I have just visited a university robotics group. They want a wheeled robot base that carries a six-axis arm with a gripper and a camera, to fetch and stack laboratory vessels during their own experiments and those of partner labs. They would take 20 a year.

The group writes its own joint control, so a closed arm is no use to them. They also bolt their own sensors on and move them often.

**Work**
- Hold 5 kg in the gripper over a 900 mm high bench, up to 500 mm past the robot's side. Vessels are up to 70 mm across.
- Start work as soon as it has parked. Nobody is there to prop or clamp it.
- Other tools must fit an ISO 9409-1-50-4-M6 flange.

**Travel**
- 1.2 m/s on smooth, dry indoor floors, over 10 mm sills and through 800 mm doorways.
- The platform lift on site takes 150 kg.
- 24 V supply, 300 W on average, four hours between charges.

**People**
- Students walk around it. It must stop for them, and also when it creeps at 0.2 m/s into something low on the floor.
- Emergency stops in two channels.
- With the power cut, one person must be able to push it aside, or free someone held by the arm.

**Money and our shop**
- Build cost should stay under €45,000 each.
- We are a small machine builder. Twenty a year will not pay for steel moulds or dies, and we have two fitters for assembly.

---

## What 5 kg over a bench asks of six axes

A bought arm would save work, but the group needs access to every joint, so we build the arm. Estimated link masses are 8.0 kg for the upper arm, 4.1 for the forearm, 2.2 for each wrist link and 3.4 for flange and gripper.

The axes lie 418 and 370 mm apart. From J4 the pads reach another 388 mm: √((148 + 95)² + 302²). At full stretch J2 carries 9.81 × (8.0×0.21 + 4.1×0.67 + 4.4×0.85 + 3.4×1.05 + 5×1.18) = 173 N m. At the brief's limit, 750 mm from J1 with the gripper pointing down, it carries 9.81 × (8.0×0.07 + 4.1×0.39 + 2.2×0.51 + 2.2×0.64 + 3.4×0.68 + 5×0.75) = 105 N m.

| Axis | Worst load at rest, N m | Rated / peak |
|---|---|---|
| J1 | 0; 28 stopping a swing | 140 / 204 |
| J2 | 173 | 140 / 204 |
| J3 | 87 | 140 / 204 |
| J4 | 31 | 35 / 70 |
| J5 | 24 | 35 / 70 |
| J6 | 6 | 35 / 70 |

Two joint sizes cover all six, J2 only with the limit on its poses given below. Six different ones would save some mass but multiply patterns, boards and spares, which the cost aim rules out. The large joint has a size 25 strain wave reducer and a 500 W motor. 140 N m at 150 deg/s needs about 1.9 N m × 264 rad/s = 500 W at the motor. The small one has size 17 and 150 W. A crossed roller bearing in each reducer carries the link. The large brake holds 2 × 101 = 202 N m at the output.

## Standing without props

| Choice | Taken | Rejected | Why |
|---|---|---|---|
| Drive | two wheels amidships, four casters | four driven omnidirectional wheels | twice the motors and drivers |
| Support at the bench | locked wheel struts | fold-out feet | four more actuators, and room beside the robot |
| Tower | slotted aluminium profile | welded steel | the group moves its sensors often |
| Chassis | 10 mm steel plate | aluminium plate | weight low down is needed here |

The casters stand 300 × 436 mm apart. If they alone gave support, a trailing caster could bring the side tipping line to 150 − 20 = 130 mm. That holds 120 kg × 9.81 × 0.130 = 153 N m, less than the arm's 173. So the gas struts on the wheel arms lock while the arm works. All six wheels then bear, no tipping line is nearer than 195 mm, and the limit is 230 N m.

Stopping matters too. The stretched arm has about 16.5 kg m². From 1 m/s at the tool, stopped in 0.5 s, it adds 16.5 × 1.7 = 28 N m, 201 in all. From the joint's full 150 deg/s it would add 86 and tip the robot. The controller therefore holds tool and elbow to 1 m/s. With students near, 201 of 230 is too thin: it also refuses poses that load J2 above its rated 140, so that such a stop takes 140 + 28 = 168. Both limits must hold whatever joint control the group writes. That takes a monitor apart from the group's code, which has still to be worked out. Frame and tube stay sized for 201.

An aluminium chassis would save about 13 kg and give away 25 of the 62 N m that then remain. The 150 kg lift limit lets us keep the steel.

## Sills, doorways and walking pace

Each strut pushes with 130 N. Its lever of 270 mm against the wheel's 140 gives 251 N, and with the unit's own weight about 300 N on each tyre. At friction 0.6 the two tyres pull 360 N. If the mass grows to 128 kg, pushing two 75 mm casters up a 10 mm sill takes about 304 N, or 15 N m at each wheel. The gearmotors give 12 rated and 25 peak. The wheel arms move 12 mm up and down, to a stop pin. 900 deg/s on a 200 mm wheel is 1.57 m/s.

## A tower the controller fits in

The arm's foot has four M8 on a 132 mm circle, so the two top rails stand 93 mm apart. 201 N m over 93 mm is 2.2 kN on a rail. The upright nearer the arm, 215 mm away against 345, takes 1.3 kN of it. That bends the rail with 1.3 kN × 215 mm / 5,500 mm³ = 51 MPa, against a yield of 170 for 6063-T6. Corner brackets hold in the slots by friction only, so each upright also has an M8 end bolt through each of its two rails. The controller sits between the uprights and draws out sideways, shut.

## Gripper and camera

One pinion of 18 mm pitch diameter drives two opposed racks, so the jaws stay centred and open 80 mm. The motor's 1.5 N m gives 83 N per jaw. At full opening a jaw is guided over only 48 mm, while the pads press up to 104 mm from its rack. At guide friction 0.15 this twist alone leaves about 50 N. Two silicone pads at 0.6 then hold 60 N against 49. A dropped vessel can hurt, so they must hold twice the load, 98 N. Closed at the motor's 3 N m peak they hold 60 × 3 / 1.5 = 120 N, so the brake is bought to hold 3 N m at the gearhead's shaft and the coupling to bear 4. Whether its clamps grip the 6 mm shafts at that load belongs to the grip test. A spring-applied brake keeps the grip without power.

## Pieces and how they are made

| Family | Material | Process | What it asks of the shape |
|---|---|---|---|
| Joint housings, elbow | A356 | sand casting, milling | 4.5 mm walls; seats stepped from the mouth; five patterns for seven castings |
| Link tubes | 6061-T6 | turning | bonded over 40 mm, two pins per end |
| Joint caps | PA12 | nylon powder printing | 2.5 mm walls, no draft |
| Body covers | ABS | forming, routing | 3° draft, rounded edges |
| Chassis plate | S235 | laser | flat, tapped |
| Brackets, controller box | DC01 | laser, bending | bend radius of one thickness |
| Frame | 6063-T6 profile | sawing | square ends, most cores tapped |
| Gripper body, wheel arms | 6061-T6 | milling | open pockets |
| Jaws, pinion, rotor shafts | 42CrMo4 | milling or turning; hobbed pinion, ground seats | run-out for the tool |

None needs a steel mould or die. The upper arm's tube, 78 mm outside and 72 inside at its laps, sees 201 N m / 11,700 mm³ = 17 MPa across its pin holes and about three times that at their edges, against 97 in fatigue.

Motors, reducers, bearings, brakes, encoders, struts, casters, battery, scanner, computers, pendant and camera are bought.

## Cables

The 48 V bus and its signal lead run from board to board through 12 mm bores in the joints. The camera's two 5 mm cables would bring the fill of the 10.4 mm grommets to 85 %, too tight to thread. They run outside, through ties, with a service loop behind the upper arm.

## Stopping and freeing people

The scanner looks out of a slot 172 to 211 mm above the floor. Below it a bumper slides 15 mm, and its switches open after 2. From 0.2 m/s at 2 m/s² the robot needs 10 mm. The 3 mm left allow 15 ms of reaction, so the stroke must grow by the delay measured. The bumper's shell ends 36 mm above the floor and would pass over anything lower, so a lip routed from ABS plate is bonded under it and reaches down to 15. With the rear casters on a 10 mm sill the lip dips 10 × 137 / 436 = 3 mm, and would still clear a second sill by 2. Sills keep a fixed lip from going lower, so the group must still be asked how low a thing the robot has to stop for. Two emergency stop buttons act in two channels, and all nine brakes close without current. Held buttons, fed by a buffer battery, release the wheels or a chosen joint. The battery goes off with the main switch, which would leave the robot braked, so the wheels' button has an output of its own that stays live. The arm's button is still dead then: it needs a feed past the switch, and a choice of joint that need not wait for the arm computer to start. That choice must take in the gripper too, whose brake nothing yet opens by hand. If the main battery runs flat, the buffer is empty 45 minutes later and both buttons are dead: it must drop its other loads while it can still feed the brakes.

The rear needs a scanner and bumper too, and both scanners must also stop the arm. Behind the battery are 70 mm and the scanner is 106 deep, so the base must grow there, and the scanner must come off to let the pack out. The charging contacts must move from under the rear, where the new bumper would stand in their dock's way. The rear bumper needs the same lip as the front one. None of the changes these notes still ask for is in the model below, and each holds up its release.

## Assembly and service

Rotor shafts are built up with their bearings at the bench, then each joint is filled from front and rear. The base is built on its chassis plate, then come deck, frame, controller, arm and gripper. The joint caps go on only after the bus is plugged. For the battery, two screws free the rear cover and its four sonar leads are unplugged; then the plug and one stop come off and the pack slides out.

Whether two fitters can build twenty a year isn't shown: the hours for one robot have still to be worked out.

## Check against the brief

| Target | Verdict |
|---|---|
| 5 kg, 500 mm past the side | met by the arm, on estimated masses: 105 of 140 N m; reach there is 690 mm |
| 70 mm vessels | opening met, 80 mm; grip on 5 kg missed at the motor's rated 1.5 N m, 60 of the 98 N it must hold; to be tested at its peak, 120 N |
| Works unpropped | missed in part: nothing yet keeps the arm's two limits under the group's own code; with them to be tested, 168 of 230 N m, if the weight is centred |
| Tool flange | met; a tool needs a hole for the 6 mm pin pressed into the flange |
| 1.2 m/s | met, 1.57 |
| 10 mm sills | to be tested: 304 of 360 N |
| 800 mm doorway | met with the arm folded lengthwise: 648 mm over the arm's cable loop |
| 150 kg | met: 115 kg estimated, 128 at worst |
| Four hours at 300 W | met by a new pack: 1,440 Wh / 300 W = 4.8 h; missed at 80 % of that, the usual end of life, with 3.8 h: the pack must grow, or be changed before it fades below 84 % |
| Stops for people and low objects, two channels, release by hand | missed in part: no scanner stops the arm, only sonars watch the rear, the bumper's stroke allows only 15 ms of reaction, its lip passes over anything less than 15 mm high, the gripper's brake has no release by hand, the arm's release button is dead with the main switch off, and both release buttons are dead once the buffer battery is empty; the rest to be tested |
| Open joints, movable sensors | met: own drive boards, slotted frame |
| €45,000 | not costed; two joint sizes, shared castings and two driven wheels serve it, but parts and hours must be priced before release |

Weak spots I accept:
- At full stretch 5 kg takes J2 over its rating, and a stop comes to 201 of its 204 N m peak. Such poses are why J2 has its limit, and they stay open until the monitor keeps it.
- Without feet, the arm is slow when stretched.
- The frame's front rail overhangs the bumper by about 26 mm, so the scanner's field is measured from that rail and the bumper guards only what lies under the scan.

design.py (build123d, millimetres) builds the pieces and their assembly, and ends with product, the parts list, where each made piece names the folder of its shop programs. Its other words: bodies: what moves as one, the first standing still; joins: how the copies of a body hold; joints: a tree, each at 0 in the pose drawn; stops: copies that meet at the end of a range; loops: pins that close a linkage; couples: gears, screws, belts and cables; followers: pushed along until they touch; rolls: how it runs on the floor; springs: their two ends; cables: drawn only; order: each copy with the way it comes from, and how far; show: about six seconds of the product at work; along: threaded on before the wire is fixed; yearly: how many are made in a year; spec: the ratings, loads, sizes and flows of such a product; drives: what moves each axis; tools: tool points with their payload. Part 1 of 5:

FILE: design.py
"""Mobile manipulator: two-wheel base, profile frame with controller, six-axis arm, gripper with camera."""

from functools import cache, partial
from math import asin, atan2, cos, degrees, hypot, pi, radians, sin, sqrt, tan

from build123d import *


class Sizes:
    """Named sizes that belong together."""

    def __init__(self, **sizes):
        self.__dict__.update(sizes)


# ---------------------------------------------------------------- base
BASE_W, SKIRT_Z, WAIST_Z, COVER_TOP = 500, 36, 193, 368
SLOT_Z = (172, 211)  # floor and ceiling of the scanner slot
NOSE_Y, CREASE, CORNER, CORNER_R = 348, (187, 297), (235, 257), 14  # plan of both ends at the waist
SEAM_Y, SEAM_X, SEAM_GAP, SIDE_R = 222, 222, 1.5, 1900
COVER_T, COVER_R, COVER_RIM, LEAN, DRAFT = 3.2, 7, 14, 8, 3
SONAR_X, SONAR_Z, SONAR_W, SONAR_BAY = (-88, -58, 58, 88), 61, 21, (120, 79, 4)  # bay: half width, top, depth
DISC_D, DISC_X, DISC_T, LED_T, NOTCH_Y, BLUE_LENS = 196, 237, 4, 3, 124, (16, 24)
BUMPER_THINNING = 0.95  # its level walls come out thinner than its front
BUMPER_TRAVEL, BUMPER_LEAD, COVER_SET_BACK = 15, 10, 6  # the bumper stands before that plan and the front cover inside it, so the bumper leads by its whole stroke
BUMPER_ROOM = BUMPER_TRAVEL - BUMPER_LEAD
LIP_Z, LIP_INSET = 15, (1, 13)  # the lip under the bumper clears 10 mm sills, also while the rear castors stand on one
SLOT_FLOOR_T, SLOT_FLOOR_POSTS = 2, [(s * x, y) for s in (-1, 1) for x, y in ((85, -292), (195, -215))]
TAPE_T, TAPE_SET = 1.5, 0.3  # foam tape under the lights, pressed into the formed wall
HATCH, HATCH_SEAM = (20, 325), (2, 0.8)  # corner of the service hatch in the right cover; width and depth of its seam
CHASSIS_Z, CHASSIS_T, DECK_Z, DECK_T, DECK_W = 150, 10, 372, 8, 440
FLOOR_Z = CHASSIS_Z + CHASSIS_T
# The castors stand as far out as they can swivel. While the arm works the struts are locked and all six wheels bear: no tipping line is nearer than 195 to the middle
CASTER_AT, CASTER_D, CASTER_H, CASTER_TRAIL, CASTER_ROOM = (150, 218), 75, 100, 20, 59
WHEEL_D, WHEEL_W, TRACK, RIM_D, AXLE_D, KEY_W = 200, 40, 420, 160, 14, 5
SWING_X, SWING_T, SWING_PIVOT, SWING_STOP, SWING_PLAY, SWING_TOP = 174, 20, (-140, -50), 23, 2, 33  # a low pivot, so that braking takes little load off the tyre
FORK_W, FORK_Y, GEARHEAD_PILOT, GEARHEAD_PCD = 45, (-13, 35), 40, 52
PIVOT_BUSH, PIVOT_SEATS, STRUT_BUSH, TONGUE_L = (12, 14, SWING_T), (10, 13), (10, 12, 10), 18
# A locking gas spring puts 300 N on each tyre, nearly even over 12 mm of bump and 12 mm of droop
STRUT = Sizes(y=130, z=56, length=280, stroke=50, d=22, rod=10, newtons=130)
CLEVIS = Sizes(pin=10, w=20, slot=10.2, nose=12, throat=20, length=40, groove=8)  # DIN 71752 G 10 x 20
REAR_COLUMN, COLUMN_W, LUG_BACK = (SWING_X, 185), 30, 15
BATTERY, BATTERY_Y, BATTERY_PLAY, STRAP_X, STRAP_Y, SHEET_T = (200, 320, 175), 115, 1, 117, 70, 2
BATTERY_PLUG, BATTERY_PLUG_AT, POLE_PITCH, POLE_PIN = (50, 22, 46), (20, 141), 20, (8, 20)  # on the pack's rear face
ISOLATOR, ISOLATOR_AT, ISOLATOR_KNOB = (52, 52, 30), (155, 277, 235), (30, 50)  # its knob stands out of the rear cover
RETURN_BAR, RETURN_BAR_Y = (20, 90, 14), -62  # hangs under the deck
BULKHEAD_Y, BULKHEAD_H, WING_X, WING_ANGLE, WING_L, WING_COLUMN = -200, 170, 95, 30, 140, 50  # the wings lie along the scanner's last rays
BAR_Y, BAR_T, BAR_GUIDE, BAR_GUIDES = -260, 15, (10, 16), [(-120, -275), (0, -302), (120, -275)]
BUMPER_SPRING = Sizes(x=55, d=11, wire=1.1, coils=11, free=48, fitted=36, sunk=5)
BUMPER_SWITCH, SWITCH_X, PLUNGER_L, SPRING_BLOCK = (30, 50, 16), 100, 18, (32, 16, 16)
SCANNER = (102, 106, 152)
MAGNET, GROMMET_T, GROMMET_LIP = (20, 7), 1.5, 3

# ---------------------------------------------------------------- frame and controller
PROFILE, SLOT_W, SLOT_LIP, CORE_D = 40, 8.2, 4, 6.8  # slot 8 profile
FRAME_Y, FRAME_L, FRAME_W, SIDE_RAIL_X, UPRIGHT_L = -380, 600, 390, 155, 285
FOOT_D, FOOT_H, FOOT_PCD = 150, 32, 132
TOWER_X = FOOT_PCD / 2 * cos(radians(45))
SHELF_Z = DECK_Z + PROFILE
TOWER_Z = SHELF_Z + UPRIGHT_L + PROFILE
GUSSET, GUSSET_W, GUSSET_T, GUSSET_HOLE = 38, 34, 5, 23
BOX, BOX_Y, BOX_T, BOX_LIP = (410, 374, 204), -12, 1.5, 18
EAR_L, EAR_W, EAR_H = 222, 36, 194
FAN_Y, FAN_Z, FAN_PITCH = 108, 72, 105
PENDANT, PENDANT_Z, HOLDER_T = (326, 42, 232), 636, 3
FRONT_SIGN, FRONT_SIGN_Z, SIDE_SIGN, SIDE_SIGN_Y, SIGN_T = (122, 88), 535, (310, 200), -135, 2

# ---------------------------------------------------------------- arm
ARM_Y, UPPER_ARM, FOREARM = -15, 418, 370
HEADING, UPPER_LEAN, FORE_LEAN, JOINT_RANGE = 31.5, 11, 92.5, 175
# A joint is measured along its axis from the housing's mouth toward the cap
LARGE = Sizes(name="Large", r=58, band=15, spigot=100, radial=(5, 16), reducer=110, face=-3, ring=(15, 31), ring_pcd=102, ring_screw=(4, 30), output=88, output_pcd=77, output_screw=(4, 20), cup=63, wave=10, mouth=5, plate=4, bearing=29,
              stator=(85, 52), motor=(37, 65), web=76, brake=(70, 18), brake_screw=25, board=101, posts=(38, 20), board_size=(102, 86), lead=40, core=2.2, rated=140, peak=204, speed=150, amps=16)
SMALL = Sizes(name="Small", r=43, band=9, spigot=70, radial=(3, 12), reducer=80, face=-1.5, ring=(14, 25), ring_pcd=74, ring_screw=(3, 20), output=64, output_pcd=54, output_screw=(3, 12), cup=45, wave=8, mouth=5, plate=3, bearing=22,
              stator=(60, 37), motor=(30, 49), web=60, brake=(50, 13), brake_screw=20, board=80, posts=(22, 22), board_size=(72, 72), lead=29, core=1.5, rated=35, peak=70, speed=180, amps=6.5)
# The reducers reach from face to the back of ring: 34 for size 25, 26.5 for size 17. amps is the motor's current at the peak torque
# rated is what the motor gives all day through the reducer at 73 %, within the reducer's limit for average torque
RING_SCREWS, OUTPUT_SCREWS, RADIAL_SCREWS = 12, 16, 8
# Castings: corner is where the two axes cross, branch the length from there, crown the height over it, neck the branch's radius at its end
SHOULDER = Sizes(joint=LARGE, corner=100, branch=64, crown=58, neck=58, edge=38)
UPPER = Sizes(joint=LARGE, corner=78, branch=100, crown=59, neck=39, edge=20)
ELBOW = Sizes(joint=LARGE, corner=58, branch=112, crown=38, neck=32, edge=42)
FORE = Sizes(joint=SMALL, corner=72, branch=85, crown=47, neck=32, edge=16)
WRIST = Sizes(joint=SMALL, corner=83, branch=56, crown=43, neck=43, edge=13)
WALL, CAP_T, CAP_GAP, CAP_RISE, CAP_R, BAND_T, RUN_GAP, CAST_STOCK = 4.5, 2.5, 0.4, 8, 10, 2, 0.5, 2
TUBE_LAP, TUBE_STEP, TUBE_T, TUBE_BOND, TUBE_PIN = 40, 3.5, 3, 0.1, (5, 8)
SPIGOT_PAST, RATIO, BOND = 3, 100, 0.04
BEARING, SEAL, HUB_D, HUB_FLATS, RING_D, SHAFT_D, SHAFT_BORE = (25, 37, 7), (25, 35, 4), 22, 20.5, 20, 28, 16
BEARING_SEAT, BEARING_LIP, WAVE_SPRING = BEARING[1] + 0.02, 1.5, (32, 36.6, 0.8)  # seat H7; the rear bearing floats against the spring
OUTPUT_SEAL, TUBE_BOSS = (20, 26, 4), (24, 3)  # the second seal shuts the grease off from the hollow shaft; the boss lengthens the cable tube's seat behind it
CABLE_TUBE, CABLE_BORE, MOTOR_RING, OUTPUT_RING = 14.5, 12, (32, 3), (32, 5)
ENCODER_SHIM, TUBE_FLAT, KEY_NOTCH = (28, 0.5), (8, 0.3), 6  # both air gaps are set at assembly: the motor's by the choice of shim, the output's on a flat of the tube
BOARD_T, BOARD_HOLE, SHORT_POST, CABLE_PLATE_T, SOCKET_X, HEAD_X = 1.6, 16, 12, 2, 27, 13
# The bus plugs pass the cable tubes' grommets one after the other, and the motor's plug passes the hole in the web
POWER_PLUG, POWER_Y, SIGNAL_PLUG, MOTOR_PLUG, MOTOR_PITCH, POWER_PIN_D, LEAD_HOLE = 4.8, 7, (4, 7.5), (12, 5, 11), 4, 1.9, 14
BRAKE_LEAD, BAND_STRETCH = (0, -20), 1.022
FLANGE_D, FLANGE_L, TOOL_PCD, TOOL_PILOT, TOOL_RECESS = 82, 46, 50, 63, 31.5  # ISO 9409-1-50-4-M6
CAMERA_CABLE, TIGHT_EYE, LOOSE_EYE, TIE_W, TIE_T, SADDLE = 5, (10.2, 5.2), (14, 8), 4, 1.2, (20, 28)

# ---------------------------------------------------------------- gripper, measured down from the adapter
ADAPTER_D, ADAPTER_L = 62, 38
GRIP, GRIP_WALL, GRIP_FLOOR, CHEEK_T, JAW_COVER_T = (120, 80, 112), 8, 92, 2, 4
MODULE, TEETH, RACK_H, RACK_X, TONGUE, RACK_Y = 1, 18, 10, 28, (8, 3), (-21, 48)
PITCH_R = MODULE * TEETH / 2
JAW_X, JAW_SCREWS, JAW_STROKE, JAW_OPEN, STOP_Y, STOP_DEPTH, SLIDE = 17, (-16, -7), 40, 5, 3, 2.5, 0.05
POST_W, POST_SUNK = 10, 2  # each jaw's post stands in a groove of its finger
FINGER_Z, FINGER_X, FINGER_W, FINGER_T, PAD_X, PAD = 121, (-52, 153), 23, 10, 95, (40, 10, 3)
CAMERA_PLATE, CAMERA_SLIDE, CAMERA, CAMERA_Z = (90, 116, 5), (64, 44, 12), (36, 36, 44), 60
GRIP_BOARD, GRIP_BOARD_X, GRIP_LEADS, MOTOR_POST_Y, MOTOR_POST = (32, 72), 34, (23, -23), 25, 22

# ---------------------------------------------------------------- standard sizes
PITCH = {3: 0.5, 4: 0.7, 5: 0.8, 6: 1, 8: 1.25, 12: 1.75, 16: 1.5, 20: 1.5}  # M16 and M20 as on cable glands
TAP_DRILL = {3: 2.5, 4: 3.3, 5: 4.2, 6: 5, 8: 6.8, 12: 10.2, 16: 14.5, 20: 18.5}
CLEARANCE = {3: 3.4, 4: 4.5, 5: 5.5, 6: 6.6, 8: 9, 12: 13}
CAP_HEAD = {3: (5.5, 2.5), 4: (7, 3), 5: (8.5, 4), 6: (10, 5), 8: (13, 6), 12: (18, 10)}  # ISO 4762: head, key
BUTTON_HEAD = {3: (5.7, 2), 4: (7.6, 2.5), 5: (9.5, 3), 8: (14, 5)}  # ISO 7380: head, key
CLINCH = {3: (4.2, 6.3, 1.5), 4: (5.4, 7.9, 2)}  # self-clinching nuts: hole, body, height
PIN_SEAT = {3: 2.98, 6: 5.98, 8: 7.97}  # reamed under size for a pressed m6 pin
BUSH_OVER, SEAL_OVER = 0.06, 0.2  # plain bushes and grooved pins, and shaft seals, are so much larger than their bores
BUSH_OPEN, JOURNAL_PLAY = 0.05, 0.04  # a bush's bore is so much over size until pressing closes it by 0.04, so the running clearance comes off the journal
DOG = (2, 1.5)  # point of an M3 set screw to ISO 4028
SUNK = 0.3  # countersunk heads lie so far under the surface
POINT = 0.5 / tan(radians(59))  # height of a drill's point for each mm across

X, Y, Z = Vector(1, 0, 0), Vector(0, 1, 0), Vector(0, 0, 1)
ON, UNDER = (Align.CENTER, Align.CENTER, Align.MIN), (Align.CENTER, Align.CENTER, Align.MAX)
CUT, KEEP = Mode.SUBTRACT, Mode.INTERSECT
BOTH = (-1, 1)


# ================================================================ sketches and features that many pieces share
def four(x, y):
    return [(i * x, k * y) for i in BOTH for k in BOTH]


def circle(d, count, start=0):
    return [(d / 2 * cos(a), d / 2 * sin(a)) for a in (radians(start + 360 * k / count) for k in range(count))]


def outline(points, plane=Plane.XY):
    """A closed sketch through (u, v) corners; (u, v, r) rounds that corner."""
    corners = [p[:2] for p in points]
    clockwise = sum(a[0] * b[1] - a[1] * b[0] for a, b in zip(corners, corners[1:] + corners[:1])) < 0
    with BuildSketch(plane) as sketch:
        Polygon(*(corners[::-1] if clockwise else corners), align=None)
        for u, v, r in (p for p in points if len(p) == 3):
            fillet(sketch.vertices().sort_by_distance((u, v, 0))[0], r)
    return sketch.sketch


def half_section(points):
    """The sketch of a round piece through (diameter, z) corners; (diameter, z, c) chamfers that corner."""
    spots, corners = [Vector(p[0] / 2, p[1]) for p in points], []
    for k, (p, spot) in enumerate(zip(points, spots)):
        corners += [spot + (spots[(k + s) % len(spots)] - spot).normalized() * p[2] for s in BOTH] if len(p) == 3 else [spot]
    return outline([(c.X, c.Y) for c in corners], Plane.XZ)


def folded(line, t, plane):
    """The section of a sheet whose middle follows line, bent at an inside radius of one thickness."""
    spots = [Vector(*p) for p in line]
    ways = [(b - a).normalized() for a, b in zip(spots, spots[1:])]
    sides = {-1: [], 1: []}
    for spot, a, b in zip(spots, ways[:1] + ways, ways + ways[-1:]):
        for s in BOTH:
            p, turn = spot + Z.cross(a + b) * (s * t / 2 / (1 + a.dot(b))), s * a.cross(b).Z
            sides[s].append((p.X, p.Y) if abs(turn) < 1e-9 else (p.X, p.Y, t if turn > 0 else 2 * t))
    return outline(sides[-1] + sides[1][::-1], plane)


def hole(at, way, d, depth, kind="drill", through=True, sink=0, bore=None):
    """kind: drill, ream or tap; sink: a countersink's diameter; bore: a counterbore's diameter and depth."""
    return Sizes(at=Vector(at), way=Vector(way), d=d, depth=depth, kind=kind, through=through, sink=sink, bore=bore)


def tapped(at, way, m, depth, through=False):
    return hole(at, way, m, depth, "tap", through)


def clear(at, way, m, depth, sunk=False, bore=0):
    return hole(at, way, CLEARANCE[m], depth, sink=(2.24 * m + 2 * SUNK) * sunk, bore=(CAP_HEAD[m][0] + 1, bore) if bore else None)


def pilot_of(h):
    """Diameter and depth of the drill that goes ahead of a tap or reamer."""
    if h.kind == "tap":
        return TAP_DRILL[h.d], h.depth + (0 if h.through else 3 * PITCH[h.d])
    if h.kind == "ream":
        return round(h.d - (0.1 if h.d <= 6 else 0.2 if h.d <= 13 else 0.5), 1), h.depth + (0 if h.through else 0.6)
    return h.d, h.depth


def drill(holes):
    """Cuts the holes in the piece that is being built."""
    tools = []
    for h in holes:
        d, depth = pilot_of(h)
        top = h.sink or (h.bore[0] if h.bore else h.d)
        mouth = [(top, 0), (h.d, (top - h.d) / 2)] if h.sink else [h.bore, (h.d, h.bore[1])] if h.bore else []
        tip = [(d, h.depth), (d, depth)] if depth > h.depth else []
        over = 1 if h.sink else 0.01
        corners = [(0, -over), (top + 2 * bool(h.sink), -over), *mouth, (h.d, h.depth), *tip, (0, depth + (0 if h.through else POINT * d))]
        face = Face(Wire.make_polygon([(across / 2, 0, z) for across, z in corners]))
        tools.append(Plane(h.at, z_dir=h.way).location * Solid.revolve(face, 360, Axis.Z))
    add(tools, mode=CUT)


def disc(d, z0, z1, mode=Mode.ADD, at=((0, 0),)):
    with Locations(*[(x, y, z0) for x, y in at]):
        Cylinder(d / 2, z1 - z0, align=ON, mode=mode)


def block(x, y, z, mode=Mode.ADD):
    """A box; each size is (from, to), or a width about 0."""
    spans = [s if isinstance(s, tuple) else (-s / 2, s / 2) for s in (x, y, z)]
    with Locations(tuple(sum(s) / 2 for s in spans)):
        Box(*(abs(b - a) for a, b in spans), mode=mode)


def flats(across, z0, z1):
    for s in BOTH:
        block((s * across / 2, s * across), 2 * across, (z0, z1), CUT)


def panel(w, h, r, plane=Plane.XY, at=((0, 0),)):
    with BuildSketch(plane) as sketch:
        with Locations(*at):
            RectangleRounded(w, h, r)
    return sketch.sketch


def make_ring(bore, d, length):
    with BuildPart() as part:
        disc(d, 0, length)
        disc(bore, 0, length, CUT)
    return part.part


def make_plate(w, h, t, r=2, holes=()):
    with BuildPart() as part:
        extrude(panel(w, h, r), t)
        if holes:
            drill(holes)
    return part.part


# ================================================================ standard parts
def make_screw(standard, m, length):
    shank = [(0, -length), (m, -length, 0.1 * m)]
    if standard == "ISO4762":
        (d, key), top = CAP_HEAD[m], m
        head = [(m, 0), (d, 0), (d, top, 0.1 * m)]
    elif standard == "ISO7380":
        (d, key), top = BUTTON_HEAD[m], 0.55 * m
        head = [(m, 0), (d, 0), (d, 0.15 * top), (0.85 * d, 0.55 * top), (0.5 * d, top)]
    else:
        key, top = BUTTON_HEAD[m][1], 0
        head = [(m, -0.62 * m), (2.24 * m, 0)]
    with BuildPart() as part:
        revolve(half_section([*shank, *head, (0, top)]), Axis.Z)
        with BuildSketch(Plane.XY.offset(top)):
            RegularPolygon(key / 2, 6, major_radius=False)
        extrude(amount=-0.4 * m, mode=CUT)
    return part.part


def make_set_screw(m, length, dog):
    tip = [(dog[0], -length), (dog[0], dog[1] - length), (m, dog[1] - length)]
    with BuildPart() as part:
        revolve(half_section([(0, -length), *tip, (m, 0), (0, 0)]), Axis.Z)
        with BuildSketch():
            RegularPolygon(m / 4, 6, major_radius=False)
        extrude(amount=-0.7 * m, mode=CUT)
    return part.part


def make_clinch_nut(m):
    shank, d, height = CLINCH[m]
    with BuildPart() as part:
        revolve(half_section([(m, -0.9), (shank, -0.9), (shank, 0), (d, 0), (d, height), (m, height)]), Axis.Z)
    return part.part


def make_dowel(d, length):
    with BuildPart() as part:
        revolve(half_section([(0, 0), (d, 0, 0.1 * d), (d, length, 0.1 * d), (0, length)]), Axis.Z)
    return part.part


def make_bush(bore, d, length):
    return make_ring(bore + BUSH_OPEN, d + BUSH_OVER, length)


def make_seal(bore, d, width):
    return make_ring(bore, d + SEAL_OVER, width)


def make_e_clip(groove):  # DIN 6799
    with BuildPart() as part:
        add(make_ring(groove, 2 * groove, 1))
        block((0, groove), 0.82 * groove, (0, 1), CUT)
    return part.part


def make_shoulder_screw():  # ISO 7379
    d, length = BAR_GUIDE
    with BuildPart() as part:
        revolve(half_section([(0, -length - 13), (8, -length - 13, 0.6), (8, -length), (d, -length), (d, 0), (16, 0), (16, 7, 0.6), (0, 7)]), Axis.Z)
        with BuildSketch(Plane.XY.offset(7)):
            RegularPolygon(2.5, 6, major_radius=False)
        extrude(amount=-4.2, mode=CUT)
    return part.part


def make_standoff(length):
    with BuildPart() as part:
        with BuildSketch():
            RegularPolygon(2.75, 6, major_radius=False)
        extrude(amount=length)
        disc(3, -6, 0)
        disc(3, length - 7, length, CUT)
    return part.part


def make_bearing_ring(bore, d, width, outer):
    split = bore + 0.32 * (d - bore)
    return make_ring(split + 0.6, d, width) if outer else make_ring(bore, split, width)


# ================================================================ arm: castings, tubes and caps
@cache
def elbow_body(c, wall=0.0, start=0.0, past=0.0):
    """A mitred elbow with rounded edges, lofted from the barrel along z to the branch along x.
    Each section is an ellipse: its point on the back, its point in the crotch, its half width."""
    r, crown, neck, edge, end = c.joint.r - wall, c.crown - wall, c.neck - wall, c.edge - wall, c.branch + past
    tapers = c.neck < c.joint.r
    top, low, crotch = c.corner + crown, c.corner - neck - 2 * tapers, (12 if tapers else 5) + wall
    mouth = (-r, start), (r, start), r
    bend = [((-r, top - edge), (r, low - crotch), r), ((-r, top), (r, low), r), ((edge - r, top), (r + crotch, low), r)]
    round_at = lambda x: ((x, c.corner + neck), (x, c.corner - neck), neck)
    runs = [[mouth, bend[0]], bend, [bend[2], round_at(end)]]
    if tapers:
        waist = c.branch - 8
        taper = [bend[2], ((0.15 * waist, top), (r + crotch + 2, low), r), ((0.45 * waist, c.corner + neck), (r + crotch + 6, c.corner - neck), neck), round_at(waist)]
        runs[2:] = [taper, [round_at(waist), round_at(end)]]
    square = [(1, 0), (1, 1), (0, 1), (-1, 1), (-1, 0), (-1, -1), (0, -1), (1, -1), (1, 0)]
    spot = lambda a, b, w, u, v: ((a[0] + b[0] + u * (a[0] - b[0])) / 2, v * w, (a[1] + b[1] + u * (a[1] - b[1])) / 2)
    quarters, weights = [square[k:k + 3] for k in (0, 2, 4, 6)], [1, sqrt(0.5), 1]
    faces = [Face.make_bezier_surface([[spot(*s, *q) for q in quarter] for s in run], [weights] * len(run)) for run in runs for quarter in quarters]
    faces += [Face(Wire([Edge.make_bezier(*(spot(*s, *q) for q in quarter), weights=weights) for quarter in quarters])) for s in (mouth, round_at(end))]
    return Solid(Shell(faces)).fix()


def cap_seam(c, gap=0.0):
    """Side view of all that belongs to the cap."""
    x, z, far = c.joint.r - WALL - gap, c.corner + CAP_RISE + gap, c.joint.r + 20
    return outline([(-far, z), (x, z, CAP_R - gap), (x, z + far), (-far, z + far)], Plane.XZ)


def collar_plane(c):
    """The mouth of the joint whose output carries this casting."""
    if c is ELBOW:
        return Plane((0, 0, -c.joint.band), X, -Z)
    return Plane((c.branch + c.joint.band, 0, c.corner), Z, X)


def collar_d(j):
    return 2 * (j.r - BAND_T)


def spigot_z(j):
    return -j.band - SPIGOT_PAST


def radial_seats(j):
    """Place and outward way of each screw under the band."""
    return [(Vector(x, y, -(j.band + 1) / 2), Vector(x, y, 0).normalized()) for x, y in circle(collar_d(j), RADIAL_SCREWS, 180 / RADIAL_SCREWS)]


def collar_holes(j, plane=Plane.XY):
    reach = (collar_d(j) - j.spigot) / 2 + 1
    return [clear(plane.from_local_coords(p), plane.origin - plane.from_local_coords(out), j.radial[0], reach, sunk=True) for p, out in radial_seats(j)]


def collar_bore(j):
    return [(0, 0), (j.spigot + 2, 0), (j.spigot, -1), (j.spigot, spigot_z(j)), (0, spigot_z(j))]


def neck_plane(c):
    return Plane((c.branch, 0, c.corner), Z, X)


def neck_sizes(c):
    """Outside and bore of the spigot on which the link's tube is bonded."""
    return 2 * (c.neck - TUBE_T - TUBE_BOND), 2 * (c.neck - TUBE_T - TUBE_STEP - 1)


def pin_holes(plane, r):
    """Two pins across each bonded lap set the link's axes parallel and back up the bond. They lie flush under the paint"""
    return [hole(plane.offset(TUBE_LAP / 2).origin + plane.y_dir * s * r, plane.y_dir * -s, TUBE_PIN[0], 6) for s in BOTH]


def neck_holes(c):
    return pin_holes(neck_plane(c), neck_sizes(c)[0] / 2)


@cache
def casting_room(c):
    """What the core leaves free behind the web and in the branch."""
    j = c.joint
    with BuildPart() as room:
        add(elbow_body(c, WALL, 1, -1))
        if c is ELBOW:
            block(300, 300, (-1, 8), CUT)
        else:
            disc(2 * j.r - 2, -1, j.web + CAST_STOCK, CUT)
        block((c.branch - 7, c.branch + 1), 300, (0, 300), CUT)
        if c.neck < j.r:
            add(Solid.make_cylinder(neck_sizes(c)[1] / 2, TUBE_LAP + 8, neck_plane(c).offset(-8)))
        if c.neck == j.r or c is ELBOW:
            add(Solid.make_cylinder(j.spigot / 2 - 5, j.band + (8 if c is ELBOW else 7), collar_plane(c).offset(-j.band - (8 if c is ELBOW else 7))))
    return room.part


def housing_bores(j):
    """Diameter and depth of the seats of glide ring, reducer, stator, rotor's room, bearing, and of the web's hole."""
    return [(j.reducer + 1, j.mouth), (j.reducer, j.ring[1] + j.plate), (j.stator[0], j.motor[1]), (j.stator[0] - 4, j.web - 9), (BEARING_SEAT, j.web - BEARING_LIP), (BEARING[1] - 5, j.web)]


def ring_screws(j):
    return circle(j.ring_pcd, RING_SCREWS, 180 / RING_SCREWS)


def front_holes(j):
    floor, (m, length) = j.ring[1] + j.plate, j.ring_screw
    return [tapped((x, y, floor), Z, m, j.ring[0] + length - floor + 1.5) for x, y in ring_screws(j)]


def brake_screws(j):
    return circle(j.brake[0] - 6.5, 3)


def lead_way(j):
    """Where the motor's lead comes through the web, opposite its socket."""
    return 2.5 - j.stator[0] / 2


def rear_holes(j):
    return [*(tapped((x, y, j.web), -Z, 3, 7.5) for x, y in four(*j.posts)), *(tapped((x, y, j.web), -Z, 3, 9, True) for x, y in brake_screws(j)), hole((0, lead_way(j), j.web), -Z, LEAD_HOLE, j.web - j.motor[1], through=False)]


def key_notch(c):
    """Depth of the notch in the rim through which a straight driver reaches the encoder ring's screw. A tongue of the cap closes it"""
    return max(0, c.corner + CAP_RISE + KEY_NOTCH / 2 - ring_screw_z(c.joint))


def notch_section(c, gap=0.0):
    half, rim = KEY_NOTCH / 2 - gap, c.corner + CAP_RISE
    floor = rim - key_notch(c) + gap
    return outline([(-half, floor), (half, floor), (half, rim + 1), (-half, rim + 1)], Plane.XZ)


def make_casting(c):
    j = c.joint
    with BuildPart() as part:
        add(elbow_body(c))
        if c.neck < j.r:
            d = neck_sizes(c)[0]
            revolve(neck_plane(c) * half_section([(0, -1), (d, -1), (d, TUBE_LAP, 0.5), (0, TUBE_LAP)]), Axis(neck_plane(c).origin, X))
        if c.neck == j.r or c is ELBOW:
            plane = collar_plane(c)
            revolve(plane * half_section([(0, -j.band - 1), (collar_d(j), -j.band - 1), (collar_d(j), -RUN_GAP), (0, -RUN_GAP)]), Axis(plane.origin, plane.z_dir))
            revolve(plane * half_section(collar_bore(j)), Axis(plane.origin, plane.z_dir), mode=CUT)
            drill(collar_holes(j, plane))
        add(casting_room(c), mode=CUT)
        if c.neck < j.r:
            drill(neck_holes(c))
        if c is not ELBOW:
            extrude(cap_seam(c), j.r + 5, both=True, mode=CUT)
            if key_notch(c):
                extrude(notch_section(c), -j.r - 5, mode=CUT)
            bores = housing_bores(j)
            steps = [corner for (d, z), (inner, _) in zip(bores, bores[1:]) for corner in ((d, z), (inner, z, 0.5) if inner in (j.stator[0], BEARING_SEAT) else (inner, z))]
            revolve(half_section([(0, -0.5), (bores[0][0] + 2, -0.5), (bores[0][0], 0.5), *steps, bores[-1], (j.spigot, j.web), (j.spigot, j.web + CAST_STOCK + 1), (0, j.web + CAST_STOCK + 1)]), Axis.Z, mode=CUT)
            drill(front_holes(j) + rear_holes(j))
    return part.part


ZERO_MARK = (2, 9, 0.8)  # width, height and depth of the tick that J1 is set by


def make_shoulder_housing():
    w, h, depth = ZERO_MARK
    with BuildPart() as part:
        add(make_casting(SHOULDER))
        with BuildSketch(Plane.YZ.offset(LARGE.r - depth)):
            SlotOverall(2 * h, w, rotation=90)
        extrude(amount=2 * depth, mode=CUT)
    return part.part


def make_upper_arm_housing():
    return make_casting(UPPER)


def make_elbow():
    return make_casting(ELBOW)


def make_forearm_housing():
    return make_casting(FORE)


def make_wrist_housing():
    return make_casting(WRIST)


def cap_seat(j):
    return j.board + BOARD_T + SHORT_POST + CABLE_PLATE_T


def make_cap(c):
    j, seat = c.joint, cap_seat(c.joint)
    with BuildPart() as room:
        add(elbow_body(c, CAP_T, 1, -1))
        disc(9, seat, 200, CUT, four(*j.posts))
    with BuildPart() as share:
        extrude(cap_seam(c, CAP_GAP), j.r + 5, both=True)
        if key_notch(c):
            extrude(notch_section(c, CAP_GAP), -j.r - 5)
    with BuildPart() as part:
        add(elbow_body(c))
        add(share.part, mode=KEEP)
        add(room.part, mode=CUT)
        disc(CLEARANCE[3], seat - 1, 200, CUT, four(*j.posts))
        disc(6.4, seat + 3, 200, CUT, four(*j.posts))
    return part.part


def make_shoulder_cap():
    return make_cap(SHOULDER)


def make_upper_arm_cap():
    return make_cap(UPPER)


def make_forearm_cap():
    return make_cap(FORE)


def make_wrist_cap():
    return make_cap(WRIST)


UPPER_TUBE, FORE_TUBE = (UPPER.neck, UPPER_ARM - 2 * UPPER.branch), (FORE.neck, FOREARM - ELBOW.branch - FORE.branch)


def link_tube_holes(r, length):
    return pin_holes(Plane.XY, r) + pin_holes(Plane.XY.offset(length - TUBE_LAP), r)


def make_link_tube(r, length):
    seat, lap = 2 * (r - TUBE_T), TUBE_LAP + 1
    with BuildPart() as part:
        revolve(half_section([(seat, 0, 0.5), (2 * r, 0, 0.4), (2 * r, length, 0.4), (seat, length, 0.5), (seat, length - lap), (seat - 2, length - lap), (seat - 2, lap), (seat, lap)]), Axis.Z)
        drill(link_tube_holes(r, length))
    return part.part


def make_upper_arm_tube():
    return make_link_tube(*UPPER_TUBE)


def make_forearm_tube():
    return make_link_tube(*FORE_TUBE)


FOOT_SEAT = 9
FOOT_BOLTS = [hole((x, y, -LARGE.band), -Z, CLEARANCE[8], FOOT_H, bore=(15, FOOT_H - FOOT_SEAT)) for x, y in four(TOWER_X, TOWER_X)]
FOOT_DOWELS = [hole((0, s * FOOT_PCD / 2, -LARGE.band - FOOT_H), Z, 6, FOOT_H, "ream") for s in BOTH]
FOOT_SOCKET = tapped((0, 0, 2 - LARGE.band - FOOT_H), Z, 20, 8, True)


def make_foot():
    j = LARGE
    sole = -j.band - FOOT_H
    with BuildPart() as part:
        revolve(half_section([(TAP_DRILL[20], sole + 2), (FOOT_D - 38, sole + 2), (FOOT_D - 38, sole, 1), (FOOT_D, sole, 0.5), (FOOT_D, sole + 8), (2 * j.r + 4, -j.band), (collar_d(j), -j.band), (collar_d(j), -RUN_GAP, 0.3), (j.spigot, -RUN_GAP, 0.5),
                              (j.spigot, spigot_z(j)), (j.spigot - 10, spigot_z(j)), (j.spigot - 10, sole + 10), (TAP_DRILL[20], sole + 10)]), Axis.Z)
        drill([*FOOT_BOLTS, *FOOT_DOWELS, FOOT_SOCKET, *collar_holes(j)])
    return part.part


FLANGE_Z = -SMALL.band - FLANGE_L
TOOL_HOLES = [*(tapped((x, y, FLANGE_Z), Z, 6, 14, True) for x, y in circle(TOOL_PCD, 4, 45)), hole((0, TOOL_PCD / 2, FLANGE_Z), Z, PIN_SEAT[6], 7, "ream", False)]
TOOL_SOCKET = hole((FLANGE_D / 2, 0, FLANGE_Z + 23), -X, 16, 12, "tap", bore=(20, 1.5))


def make_tool_flange():
    j = SMALL
    with BuildPart() as part:
        revolve(half_section([(18, FLANGE_Z + 6, 0.5), (TOOL_RECESS, FLANGE_Z + 6), (TOOL_RECESS, FLANGE_Z, 0.5), (TOOL_PILOT, FLANGE_Z, 0.5), (TOOL_PILOT, FLANGE_Z + 5), (FLANGE_D, FLANGE_Z + 5, 2.5), (FLANGE_D, -RUN_GAP, 0.3),
                              (j.spigot, -RUN_GAP, 0.5), (j.spigot, spigot_z(j)), (j.spigot - 6, spigot_z(j)), (j.spigot - 6, FLANGE_Z + 14), (18, FLANGE_Z + 14, 0.5)]), Axis.Z)
        drill([*TOOL_HOLES, TOOL_SOCKET, *collar_holes(j)])
    return part.part


# ================================================================ arm: inside a joint
def output_screws(j):
    return circle(j.output_pcd, OUTPUT_SCREWS, 180 / OUTPUT_SCREWS)


def dowel_spot(j):
    return j.output_pcd / 2, 0


def output_seat(j):
    """Where the heads of the screws into the circular spline bear."""
    m, length = j.output_screw
    return j.face - length + 2 * m


def output_holes(j):
    low, reach = spigot_z(j), j.face - spigot_z(j)
    return [*(clear((x, y, low), Z, j.output_screw[0], reach, bore=output_seat(j) - low) for x, y in output_screws(j)), hole((*dowel_spot(j), j.face), -Z, PIN_SEAT[3], 5, "ream", False)]


def spigot_holes(j):
    wall = (collar_d(j) - j.spigot) / 2
    return [tapped(p - out * wall, -out, j.radial[0], j.radial[1] - wall + 1.5) for p, out in radial_seats(j)]


def tube_seat(j):
    return spigot_z(j) - TUBE_BOSS[1] + 1.5


def output_seal_z(j):
    return j.face - OUTPUT_SEAL[2]


def make_output_flange(j):
    low, end, floor, seal = spigot_z(j), spigot_z(j) - TUBE_BOSS[1], output_seal_z(j), OUTPUT_SEAL[1]
    with BuildPart() as part:
        revolve(half_section([(CABLE_BORE, end, 0.5), (TUBE_BOSS[0], end, 0.5), (TUBE_BOSS[0], low), (j.spigot - 0.04, low, 1), (j.spigot - 0.04, j.mouth, 0.5), (j.output, j.mouth, 0.3), (j.output, j.face),
                              (seal, j.face, 0.5), (seal, floor), (CABLE_TUBE, floor, 0.5), (CABLE_TUBE, tube_seat(j)), (CABLE_BORE, tube_seat(j))]), Axis.Z)
        drill(output_holes(j) + spigot_holes(j))
    return part.part


def plate_holes(j):
    return [clear((x, y, j.ring[1]), Z, j.ring_screw[0], j.plate) for x, y in ring_screws(j)]


PLATE_PLAY = 0.05


def make_bearing_plate(j):
    front, back, hub, d = j.bearing - 2 - SEAL[2], j.bearing + BEARING[2], BEARING[1] + 5, j.reducer - PLATE_PLAY
    with BuildPart() as part:
        revolve(half_section([(SEAL[1], front, 0.5), (hub, front, 0.5), (hub, j.ring[1]), (d, j.ring[1], 0.3), (d, j.ring[1] + j.plate, 0.5), (hub + 3, j.ring[1] + j.plate), (hub + 3, back, 0.3), (BEARING_SEAT, back, 0.5),
                              (BEARING_SEAT, j.bearing), (BEARING[1] - 5, j.bearing), (BEARING[1] - 5, j.bearing - 2), (SEAL[1], j.bearing - 2)]), Axis.Z)
        drill(plate_holes(j))
    return part.part


SHAFT_SEATS, HUB_PLAY = (HUB_D + 0.03, BEARING[0] + 0.01), 0.06  # the wave generator is pressed on, the bearing seats are k5, the brake's hub slides on two flats


def rear_bearing_z(j):
    return j.web - BEARING_LIP - WAVE_SPRING[2] - BEARING[2]


def make_rotor_shaft(j):
    (hub, seat), nose, tail, rear = SHAFT_SEATS, j.face + 1, j.board - 3, rear_bearing_z(j)
    tip, shoulder = output_seal_z(j) + RUN_GAP, tail - MOTOR_RING[1] - ENCODER_SHIM[1]
    with BuildPart() as part:
        revolve(half_section([(SHAFT_BORE, tip, 0.3), (OUTPUT_SEAL[0], tip, 0.7), (OUTPUT_SEAL[0], nose),
                              (hub, nose, 0.5), (hub, j.wave), (seat, j.wave, 0.5), (seat, j.bearing + BEARING[2]), (SHAFT_D, j.bearing + BEARING[2], 0.3), (SHAFT_D, j.motor[1]),
                              (SHAFT_D + 3, j.motor[1]), (SHAFT_D + 3, j.motor[1] + 1), (SHAFT_D, j.motor[1] + 1), (SHAFT_D, rear), (seat, rear), (seat, j.web + 1, 0.5), (HUB_D - HUB_PLAY, j.web + 1),
                              (HUB_D - HUB_PLAY, shoulder, 0.3), (RING_D, shoulder), (RING_D, tail, 0.3), (SHAFT_BORE, tail, 0.3)]), Axis.Z)
        flats(HUB_FLATS - HUB_PLAY, j.web + 1, tail)
    return part.part


def make_glide_ring(j):
    with BuildPart() as part:
        revolve(half_section([(j.spigot + 0.2, 0, 0.5), (j.reducer + 1.08, 0), (j.reducer + 1.08, j.mouth, 0.5), (j.spigot + 0.2, j.mouth)]), Axis.Z)
    return part.part


TUBE_SEATS = (CABLE_TUBE + 0.04, CABLE_TUBE - 0.03)  # ground: pressed into the flange, running in the cable plate


def tube_end(j):
    return cap_seat(j) + 0.4


def output_ring_z(j):
    return j.board + BOARD_T + 3


def ring_screw_z(j):
    return output_ring_z(j) + OUTPUT_RING[1] / 2


TUBE_FLAT_Y = TUBE_SEATS[1] / 2 - TUBE_FLAT[1]


def make_cable_tube(j):
    """The flat clocks the encoder ring by its screw, wherever along it the ring is set."""
    (tight, free), seated = TUBE_SEATS, output_seal_z(j)
    with BuildPart() as part:
        revolve(half_section([(CABLE_BORE, tube_seat(j)), (tight, tube_seat(j)), (tight, seated), (free, seated), (free, tube_end(j)), (CABLE_BORE, tube_end(j))]), Axis.Z)
        block(CABLE_TUBE, (TUBE_FLAT_Y, CABLE_TUBE), tuple(ring_screw_z(j) + s * TUBE_FLAT[0] / 2 for s in BOTH), CUT)
    return part.part


def make_tube_grommet():
    bore = CABLE_BORE
    with BuildPart() as part:
        revolve(half_section([(bore - 1.6, -5), (bore + 0.5, -5, 0.5), (bore + 0.5, 0), (bore + 2.2, 0), (bore + 2.2, 1.5, 0.5), (bore - 1.6, 1.5, 0.5)]), Axis.Z)
    return part.part


def band_bore(j):
    return round(collar_d(j) / BAND_STRETCH, 1)


def make_band(j):
    return make_ring(band_bore(j), 2 * j.r, j.band - RUN_GAP)


STEADY = hole((0, 0, CABLE_PLATE_T), -Z, CABLE_TUBE + 0.02, CABLE_PLATE_T, "ream")


def make_cable_plate(j):
    """An H that steadies the cable tube beside its encoder. It centres itself on the tube before the cap's screws clamp it."""
    x, y = j.posts
    with BuildPart() as part:
        with BuildSketch() as sketch:
            with Locations((0, y), (0, -y)):
                SlotCenterToCenter(2 * x, 7)
            Rectangle(26, 2 * y)
            fillet([v for v in sketch.vertices() if abs(v.X) < 14], 3)
            with Locations(*four(x, y)):
                Circle(CLEARANCE[3] / 2, mode=CUT)
        extrude(amount=CABLE_PLATE_T)
        drill([STEADY])
    return part.part


def make_drive_board(j):
    with BuildPart() as part:
        with BuildSketch():
            Circle(j.board_size[0] / 2)
            if j.board_size[1] < j.board_size[0]:
                with Locations(((j.board_size[1] - j.board_size[0]) / 2, 0)):
                    Rectangle(*j.board_size, mode=KEEP)
            Circle(BOARD_HOLE / 2, mode=CUT)
            with Locations(*four(*j.posts)):
                Circle(1.6, mode=CUT)
            with Locations(*four(SOCKET_X, POWER_Y), *[(k * MOTOR_PITCH, j.lead) for k in (-1, 0, 1)]):
                Circle(POWER_PIN_D / 2, mode=CUT)
        extrude(amount=BOARD_T)
    return part.part


def make_flexspline(j):
    """The reducer's fixed part: hat-shaped flexspline on the crossed roller bearing's outer ring."""
    (front, back), race = j.ring, sum(j.ring) / 2 - 1
    with BuildPart() as part:
        revolve(half_section([(j.output + 0.1, front), (j.reducer - 0.03, front, 0.3), (j.reducer - 0.03, back, 0.5), (j.cup - 1.6, back), (j.cup - 1.6, j.face + 1), (j.cup, j.face + 1), (j.cup, back - 1), (j.output + 0.1, back - 1),
                              (j.output + 0.1, race + 2.1), (j.output + 4.2, race), (j.output + 0.1, race - 2.1)]), Axis.Z)
        disc(CLEARANCE[j.ring_screw[0]], front, back, CUT, ring_screws(j))
    return part.part


def spline_holes(j):
    return [tapped((x, y, j.face), Z, j.output_screw[0], 2 * j.output_screw[0] + 2) for x, y in output_screws(j)]


def make_circular_spline(j):
    """The reducer's output: circular spline on the crossed roller bearing's inner ring."""
    back, race, d = j.ring[1] - 2, sum(j.ring) / 2 - 1, j.output - 0.03
    with BuildPart() as part:
        revolve(half_section([(j.cup + 0.2, j.face), (d, j.face, 0.6), (d, race - 2), (d + 4, race), (d, race + 2), (d, back), (j.cup + 3, back), (j.cup + 3, j.wave), (j.cup + 0.2, j.wave)]), Axis.Z)
        drill([*spline_holes(j), hole((*dowel_spot(j), j.face), Z, 3.03, 6, through=False)])
    return part.part


def make_wave_generator(j):
    with BuildPart() as part:
        revolve(half_section([(HUB_D, j.face + 1), (j.cup - 1.8, j.face + 1, 0.5), (j.cup - 1.8, j.wave, 0.5), (HUB_D, j.wave, 0.5)]), Axis.Z)
    return part.part


def make_stator(j):
    """Twelve wound teeth in a laminated ring."""
    (d, bore), (front, back) = j.stator, j.motor
    with BuildPart() as part:
        revolve(half_section([(bore, front), (d - BOND, front, 0.5), (d - BOND, back, 0.5), (bore, back)]), Axis.Z)
        with Locations((0, 0, front)), PolarLocations(bore / 2, 12, 15):
            Box(6, 2, back - front, align=ON, mode=CUT)
    return part.part


def make_rotor(j):
    with BuildPart() as part:
        revolve(half_section([(SHAFT_D + BOND, j.motor[0]), (j.stator[1] - 1, j.motor[0]), (j.stator[1] - 1, j.motor[1]), (SHAFT_D + BOND, j.motor[1], 0.5)]), Axis.Z)
    return part.part


def make_brake(j):
    d, length = j.brake
    with BuildPart() as part:
        revolve(half_section([(30, 0), (d, 0), (d, length, 0.3), (30, length), (30, 5.2), (d - 13, 5.2), (d - 13, 2.8), (30, 2.8)]), Axis.Z)
        disc(CLEARANCE[3], 0, length, CUT, brake_screws(j))
    return part.part


def make_brake_disc(j):
    with BuildPart() as part:
        revolve(half_section([(0, 1), (28, 1), (28, 3), (j.brake[0] - 15, 3), (j.brake[0] - 15, 5), (28, 5), (28, 12), (0, 12)]), Axis.Z)
        with BuildSketch():
            Circle(HUB_D / 2)
            Rectangle(HUB_FLATS, 2 * HUB_D, mode=KEEP)
        extrude(amount=12, mode=CUT)
    return part.part


RING_TAP = tapped((0, OUTPUT_RING[0] / 2, OUTPUT_RING[1] / 2), -Y, 3, (OUTPUT_RING[0] - CABLE_TUBE) / 2 + 0.5, True)


def make_output_encoder_ring():
    with BuildPart() as part:
        add(make_ring(CABLE_TUBE, *OUTPUT_RING))
        drill([RING_TAP])
    return part.part


def make_motor_socket():
    """Three-way keyed socket with its plug; it hangs under the board."""
    w, d, h = MOTOR_PLUG
    with BuildPart() as part:
        block(w + 1.5, d + 1, (-7, 0))
        extrude(panel(w, d, 1.5), -h)
    return part.part


def make_brake_socket():
    with BuildPart() as part:
        block(7.5, (-6, 2), (-4.5, 0))
        block(6, (-8, -6), (-4, -0.5))
    return part.part


def make_read_head():
    with BuildPart() as part:
        Box(6, 6, 2.5, align=ON)
    return part.part


def bus_plugs(plane):
    with BuildSketch(plane) as sketch:
        Rectangle(*SIGNAL_PLUG)
        with Locations((0, POWER_Y), (0, -POWER_Y)):
            Circle(POWER_PLUG / 2)
    return sketch.sketch


def make_bus_socket():
    """Each of the bus's three leads has its own plug."""
    with BuildPart() as part:
        block(6, 2 * POWER_Y + 6, (0, 8))
        extrude(bus_plugs(Plane.XY), 13)
    return part.part


def make_angled_bus_socket():
    with BuildPart() as part:
        block((-3, 5), 2 * POWER_Y + 6, (0, 7))
        extrude(bus_plugs(Plane((0, 0, 4), Z, X)), 9)
    return part.part


def make_round_socket(shank, d, length):
    with BuildPart() as part:
        revolve(half_section([(0, -10), (shank, -10, 0.5), (shank, 0), (d, 0), (d, 4), (d - 4, 4), (d - 4, 7), (d - 1, 7), (d - 1, length, 1), (0, length)]), Axis.Z)
    return part.part


def eye_radius(d, eye):
    return (d + eye[1]) / 2 + TIE_T


def cable_eye(d, eye):
    """Takes the camera's two cables side by side, on a link of diameter d."""
    with BuildSketch() as sketch:
        with Locations((eye_radius(d, eye), 0)):
            SlotOverall(eye[0] + 2, eye[1] + 2, rotation=90)
            SlotOverall(*eye, rotation=90, mode=CUT)
    return sketch.sketch


def make_cable_tie(tie):
    """Its eye lies toward +x."""
    with BuildPart() as part:
        disc(tie.d + 2 * TIE_T, -TIE_W / 2, TIE_W / 2)
        with Locations(*[Rot(0, 0, a) * Pos(tie.d / 2 + 2.7, 0) for a in tie.heads]):
            Box(5, 6, 6)
        with Locations(Rot(0, 0, tie.heads[0]) * Pos(tie.d / 2 + 8, 0)):
            Box(12, TIE_T, TIE_W)
        extrude(cable_eye(tie.d, tie.eye), TIE_W / 2, both=True)
        disc(tie.d, -TIE_W, TIE_W, CUT)
    return part.part


def make_cable_saddle(tie):
    w, length = SADDLE
    with BuildPart() as part:
        block((tie.d / 2 - 3, tie.d / 2 + 1), w, length)
        extrude(cable_eye(tie.d, tie.eye), TIE_W / 2, both=True)
        disc(tie.d, -length, length, CUT)
    return part.part


# ================================================================ gripper
ADAPTER_HOLES = [*(clear((x, y, 0), Z, 6, ADAPTER_L) for x, y in circle(TOOL_PCD, 4, 45)), hole((0, TOOL_PCD / 2, ADAPTER_L), -Z, 6.1, 7, through=False)]


def make_adapter():
    pilot = TOOL_RECESS - 0.04
    with BuildPart() as part:
        revolve(half_section([(24, 0, 0.5), (ADAPTER_D, 0, 0.5), (ADAPTER_D, ADAPTER_L, 1), (pilot, ADAPTER_L), (pilot, ADAPTER_L + 4, 0.5), (24, ADAPTER_L + 4, 0.5)]), Axis.Z)
        drill(ADAPTER_HOLES)
    return part.part


GRIP_IN = GRIP[0] / 2 - GRIP_WALL
TOP_SCREWS = [(s, y, -GRIP_WALL / 2) for s in BOTH for y in (-28, 28)]
TOP_HOLES = [hole((0, 0, 0), -Z, 24, GRIP_WALL), *(clear((x, y, 0), -Z, 6, GRIP_WALL) for x, y in circle(TOOL_PCD, 4, 45))]
TOP_EDGE_HOLES = [tapped((s * GRIP_IN, y, z), -s * X, 4, 9.5) for s, y, z in TOP_SCREWS]


def make_gripper_top():
    with BuildPart() as part:
        block(2 * GRIP_IN, GRIP[1], (-GRIP_WALL, 0))
        drill(TOP_HOLES + TOP_EDGE_HOLES)
    return part.part


CHEEK_SCREWS = [(s * (GRIP_IN + GRIP_WALL / 2), z) for s in BOTH for z in (-30, -96)]
CAMERA_PLATE_NUTS, CAMERA_PLATE_TAPS = ([(s * 37, z) for s in BOTH] for z in (-16, -106))
JAW_COVER_SCREWS = [(s * (RACK_X + 7), y) for s in BOTH for y in (-21, -7, 7, 21)]
GRIP_BOARD_POSTS = [(GRIP_BOARD_X, s * (GRIP_BOARD[1] / 2 - 5)) for s in BOTH]
GRIP_HOLES = [*(clear((s * GRIP[0] / 2, y, z), -s * X, 4, GRIP_WALL) for s, y, z in TOP_SCREWS),
              *(tapped((x, s * GRIP[1] / 2, z), -s * Y, 4, 9.5) for s in BOTH for x, z in CHEEK_SCREWS),
              *(tapped((x, -GRIP[1] / 2, z), Y, 4, 10.5) for x, z in CAMERA_PLATE_TAPS),
              *(tapped((x, y, -GRIP_FLOOR), -Z, 3, 7.5) for x, y in GRIP_BOARD_POSTS)]
CHANNEL_Z = RACK_H - GRIP[2]
GRIP_UNDER_HOLES = [*(tapped((x, y, -GRIP[2]), Z, 3, 7.5) for x, y in JAW_COVER_SCREWS), *(tapped((0, s * MOTOR_POST_Y, CHANNEL_Z), Z, 3, -GRIP_FLOOR - CHANNEL_Z, True) for s in BOTH)]
PINION_BEARING = (6, 13, 5)
PINION_SEAT = PINION_BEARING[1] - 0.01

def make_gripper_body():
    w, d, h = GRIP
    with BuildPart() as part:
        extrude(outline([(-w / 2, 0), (-w / 2, -h, 10), (w / 2, -h, 10), (w / 2, 0), (GRIP_IN, 0), (GRIP_IN, -GRIP_FLOOR, 10), (-GRIP_IN, -GRIP_FLOOR, 10), (-GRIP_IN, 0)], Plane.XZ), d / 2, both=True)
        block(2 * RACK_X, d, (-h, CHANNEL_Z), CUT)
        for s in BOTH:
            block((s * (RACK_X - TONGUE[0]), s * RACK_X), d, (-h, CHANNEL_Z + TONGUE[1]), CUT)
        disc(PINION_SEAT, CHANNEL_Z, CHANNEL_Z + PINION_BEARING[2], CUT)
        disc(11, CHANNEL_Z, -GRIP_FLOOR, CUT)
        drill(GRIP_HOLES + GRIP_UNDER_HOLES)
    return part.part


CHEEK_HOLES = [hole((x, z, CHEEK_T), -Z, CLINCH[4][0], CHEEK_T) for x, z in CAMERA_PLATE_NUTS]


def make_cheek():
    w, low = GRIP[0] / 2, CHANNEL_Z + TONGUE[1] + 1
    half = [(w - 12, 0), (w, -10), (w, -GRIP[2], 10), (RACK_X + 1, -GRIP[2]), (RACK_X + 1, low, 1)]
    with BuildPart() as part:
        extrude(outline(half + [(-p[0], *p[1:]) for p in half[::-1]]), CHEEK_T)
        disc(CLEARANCE[4], 0, CHEEK_T, CUT, CHEEK_SCREWS + CAMERA_PLATE_TAPS)
        drill(CHEEK_HOLES)
    return part.part


CAMERA_ROWS = [tapped((s * 24, -CAMERA_Z + 10 * k, CAMERA_PLATE[2]), -Z, 4, CAMERA_PLATE[2], True) for s in BOTH for k in range(-3, 6)]
SLIDE_SCREWS = four(24, 10)
CAMERA_SCREWS, CAMERA_PLUGS = [(0, -12), (0, 12)], [(-8, 0), (8, 0)]
SLIDE_SINKS = [clear((x, y, 0), Z, 3, CAMERA_SLIDE[2], sunk=True) for x, y in CAMERA_SCREWS] + [clear((x, y, 0), Z, 4, CAMERA_SLIDE[2]) for x, y in SLIDE_SCREWS]


def make_camera_plate():
    w, h, t = CAMERA_PLATE
    with BuildPart() as part:
        extrude(panel(w, h, 2, at=[(0, -h / 2)]), t)
        extrude(panel(24, 40, 2, at=[(s * 18, CHANNEL_Z + TONGUE[1] - 19) for s in BOTH]), t, mode=CUT)  # the jaws pass here
        disc(CLEARANCE[4], 0, t, CUT, CAMERA_PLATE_NUTS + CAMERA_PLATE_TAPS)
        drill(CAMERA_ROWS)
    return part.part


def make_camera_slide():
    return make_plate(*CAMERA_SLIDE, holes=SLIDE_SINKS)


CAMERA_TAPS = [tapped((x, CAMERA[1] / 2, z), -Y, 3, 5) for x, z in CAMERA_SCREWS]


def make_camera():
    w, d, h = CAMERA
    with BuildPart() as part:
        extrude(panel(w, d, 3), h / 2, both=True)
        disc(9, h / 2 - 10, h / 2, CUT, CAMERA_PLUGS)
        disc(25.4, -h / 2, 5 - h / 2, CUT)  # C mount
        extrude(panel(24, 22, 1, Plane.XZ.offset(d / 2)), -0.4, mode=CUT)
        drill(CAMERA_TAPS)
    return part.part


def make_lens():
    with BuildPart() as part:
        revolve(half_section([(0, 4), (25.4, 4), (25.4, 0), (29, 0), (29, -7), (34, -7, 0.5), (34, -14), (32, -14), (32, -17), (34, -17), (34, -33, 0.5), (28, -33), (26, -30), (0, -31)]), Axis.Z)
    return part.part


JAW_COVER_HOLES = [*(clear((x, y, 0), Z, 3, JAW_COVER_T) for x, y in JAW_COVER_SCREWS), *(hole((s * JAW_X, s * STOP_Y, 0), Z, PIN_SEAT[3], JAW_COVER_T, "ream") for s in BOTH), hole((0, 0, 0), Z, 8, JAW_COVER_T, "ream")]


def make_jaw_cover():
    with BuildPart() as part:
        extrude(panel(2 * RACK_X + 28, GRIP[1], 3), JAW_COVER_T)
        extrude(panel(11, 60, 1, at=[(s * JAW_X, -s * 31.5) for s in BOTH]), JAW_COVER_T, mode=CUT)
        drill(JAW_COVER_HOLES)
    return part.part


JAW_HOLES = [tapped((JAW_X, y, -FINGER_Z - POST_SUNK), Z, 4, 9.5) for y in JAW_SCREWS]
BACKLASH = 0.08
RACK_GAPS = [JAW_OPEN + k * pi * MODULE for k in range(-4, 14)]


def make_jaw():
    """Drawn where it stands with the fingers shut."""
    low, top, out = SLIDE - GRIP[2], CHANNEL_Z - SLIDE, RACK_X - SLIDE
    tongue, flank, half = RACK_X - TONGUE[0] + SLIDE, tan(radians(20)), pi * MODULE / 4 + BACKLASH / 2
    with BuildPart() as part:
        block((PITCH_R - MODULE, out), RACK_Y, (low, top))
        block((tongue, out), RACK_Y, (top, top + TONGUE[1] - 0.3))
        block(tuple(JAW_X + s * (POST_W - SLIDE) / 2 for s in BOTH), (RACK_Y[0], -2.5), (-FINGER_Z - POST_SUNK, low))
        with BuildSketch(Plane.XY.offset(low)):
            with Locations((JAW_X, STOP_Y + JAW_STROKE / 2)):
                SlotOverall(JAW_STROKE + 3, 3.6, rotation=90)
        extrude(amount=STOP_DEPTH, mode=CUT)
        for y in RACK_GAPS:
            gap = [(PITCH_R + depth, y + s * (half - depth * flank)) for s, depth in ((-1, -1.25 * MODULE), (-1, 1.25 * MODULE), (1, 1.25 * MODULE), (1, -1.25 * MODULE))]
            extrude(outline(gap, Plane.XY.offset(low)), RACK_H, mode=CUT)
        drill(JAW_HOLES)
    return part.part


PINION_Z = (0.5 - GRIP[2], CHANNEL_Z - 1)


def make_pinion():
    base, root, tip = PITCH_R * cos(radians(20)), PITCH_R - 1.25 * MODULE, PITCH_R + MODULE
    involute = lambda r: sqrt(r * r - base * base) / base - atan2(sqrt(r * r - base * base), base)
    half = lambda r: (pi * MODULE / 2 - BACKLASH) / (2 * PITCH_R) + involute(PITCH_R) - involute(max(r, base))
    spot = lambda r, s: (r * cos(half(r)), s * r * sin(half(r)))
    (low, high), d = PINION_Z, PINION_BEARING[0]
    with BuildSketch() as tooth:
        with BuildLine():
            for s in BOTH:
                Line(spot(root - 0.5, s), spot(base, s))
                Spline([spot(base + (tip - base) * k / 4, s) for k in range(5)])
            Line(spot(tip, -1), spot(tip, 1))
            Line(spot(root - 0.5, -1), spot(root - 0.5, 1))
        make_face()
    with BuildPart() as part:
        with BuildSketch(Plane.XY.offset(low)):
            Circle(root)
            with PolarLocations(0, TEETH):
                add(tooth.sketch)
        extrude(amount=high - low)
        revolve(half_section([(0, low - 4.5), (d - JOURNAL_PLAY, low - 4.5, 0.4), (d - JOURNAL_PLAY, high), (8, high), (8, CHANNEL_Z), (d + 0.006, CHANNEL_Z), (d + 0.006, 11 - GRIP_FLOOR, 0.4), (0, 11 - GRIP_FLOOR)]), Axis.Z)
    return part.part


def make_coupling():
    with BuildPart() as part:
        revolve(half_section([(6, 0), (16, 0, 0.4), (16, 7), (14.5, 7), (14.5, 13), (16, 13), (16, 20, 0.4), (6, 20)]), Axis.Z)
    return part.part


GRIP_MOTOR_TAPS = [tapped((x, y, 0), Z, 3, 6) for x, y in circle(23, 2, 90)]
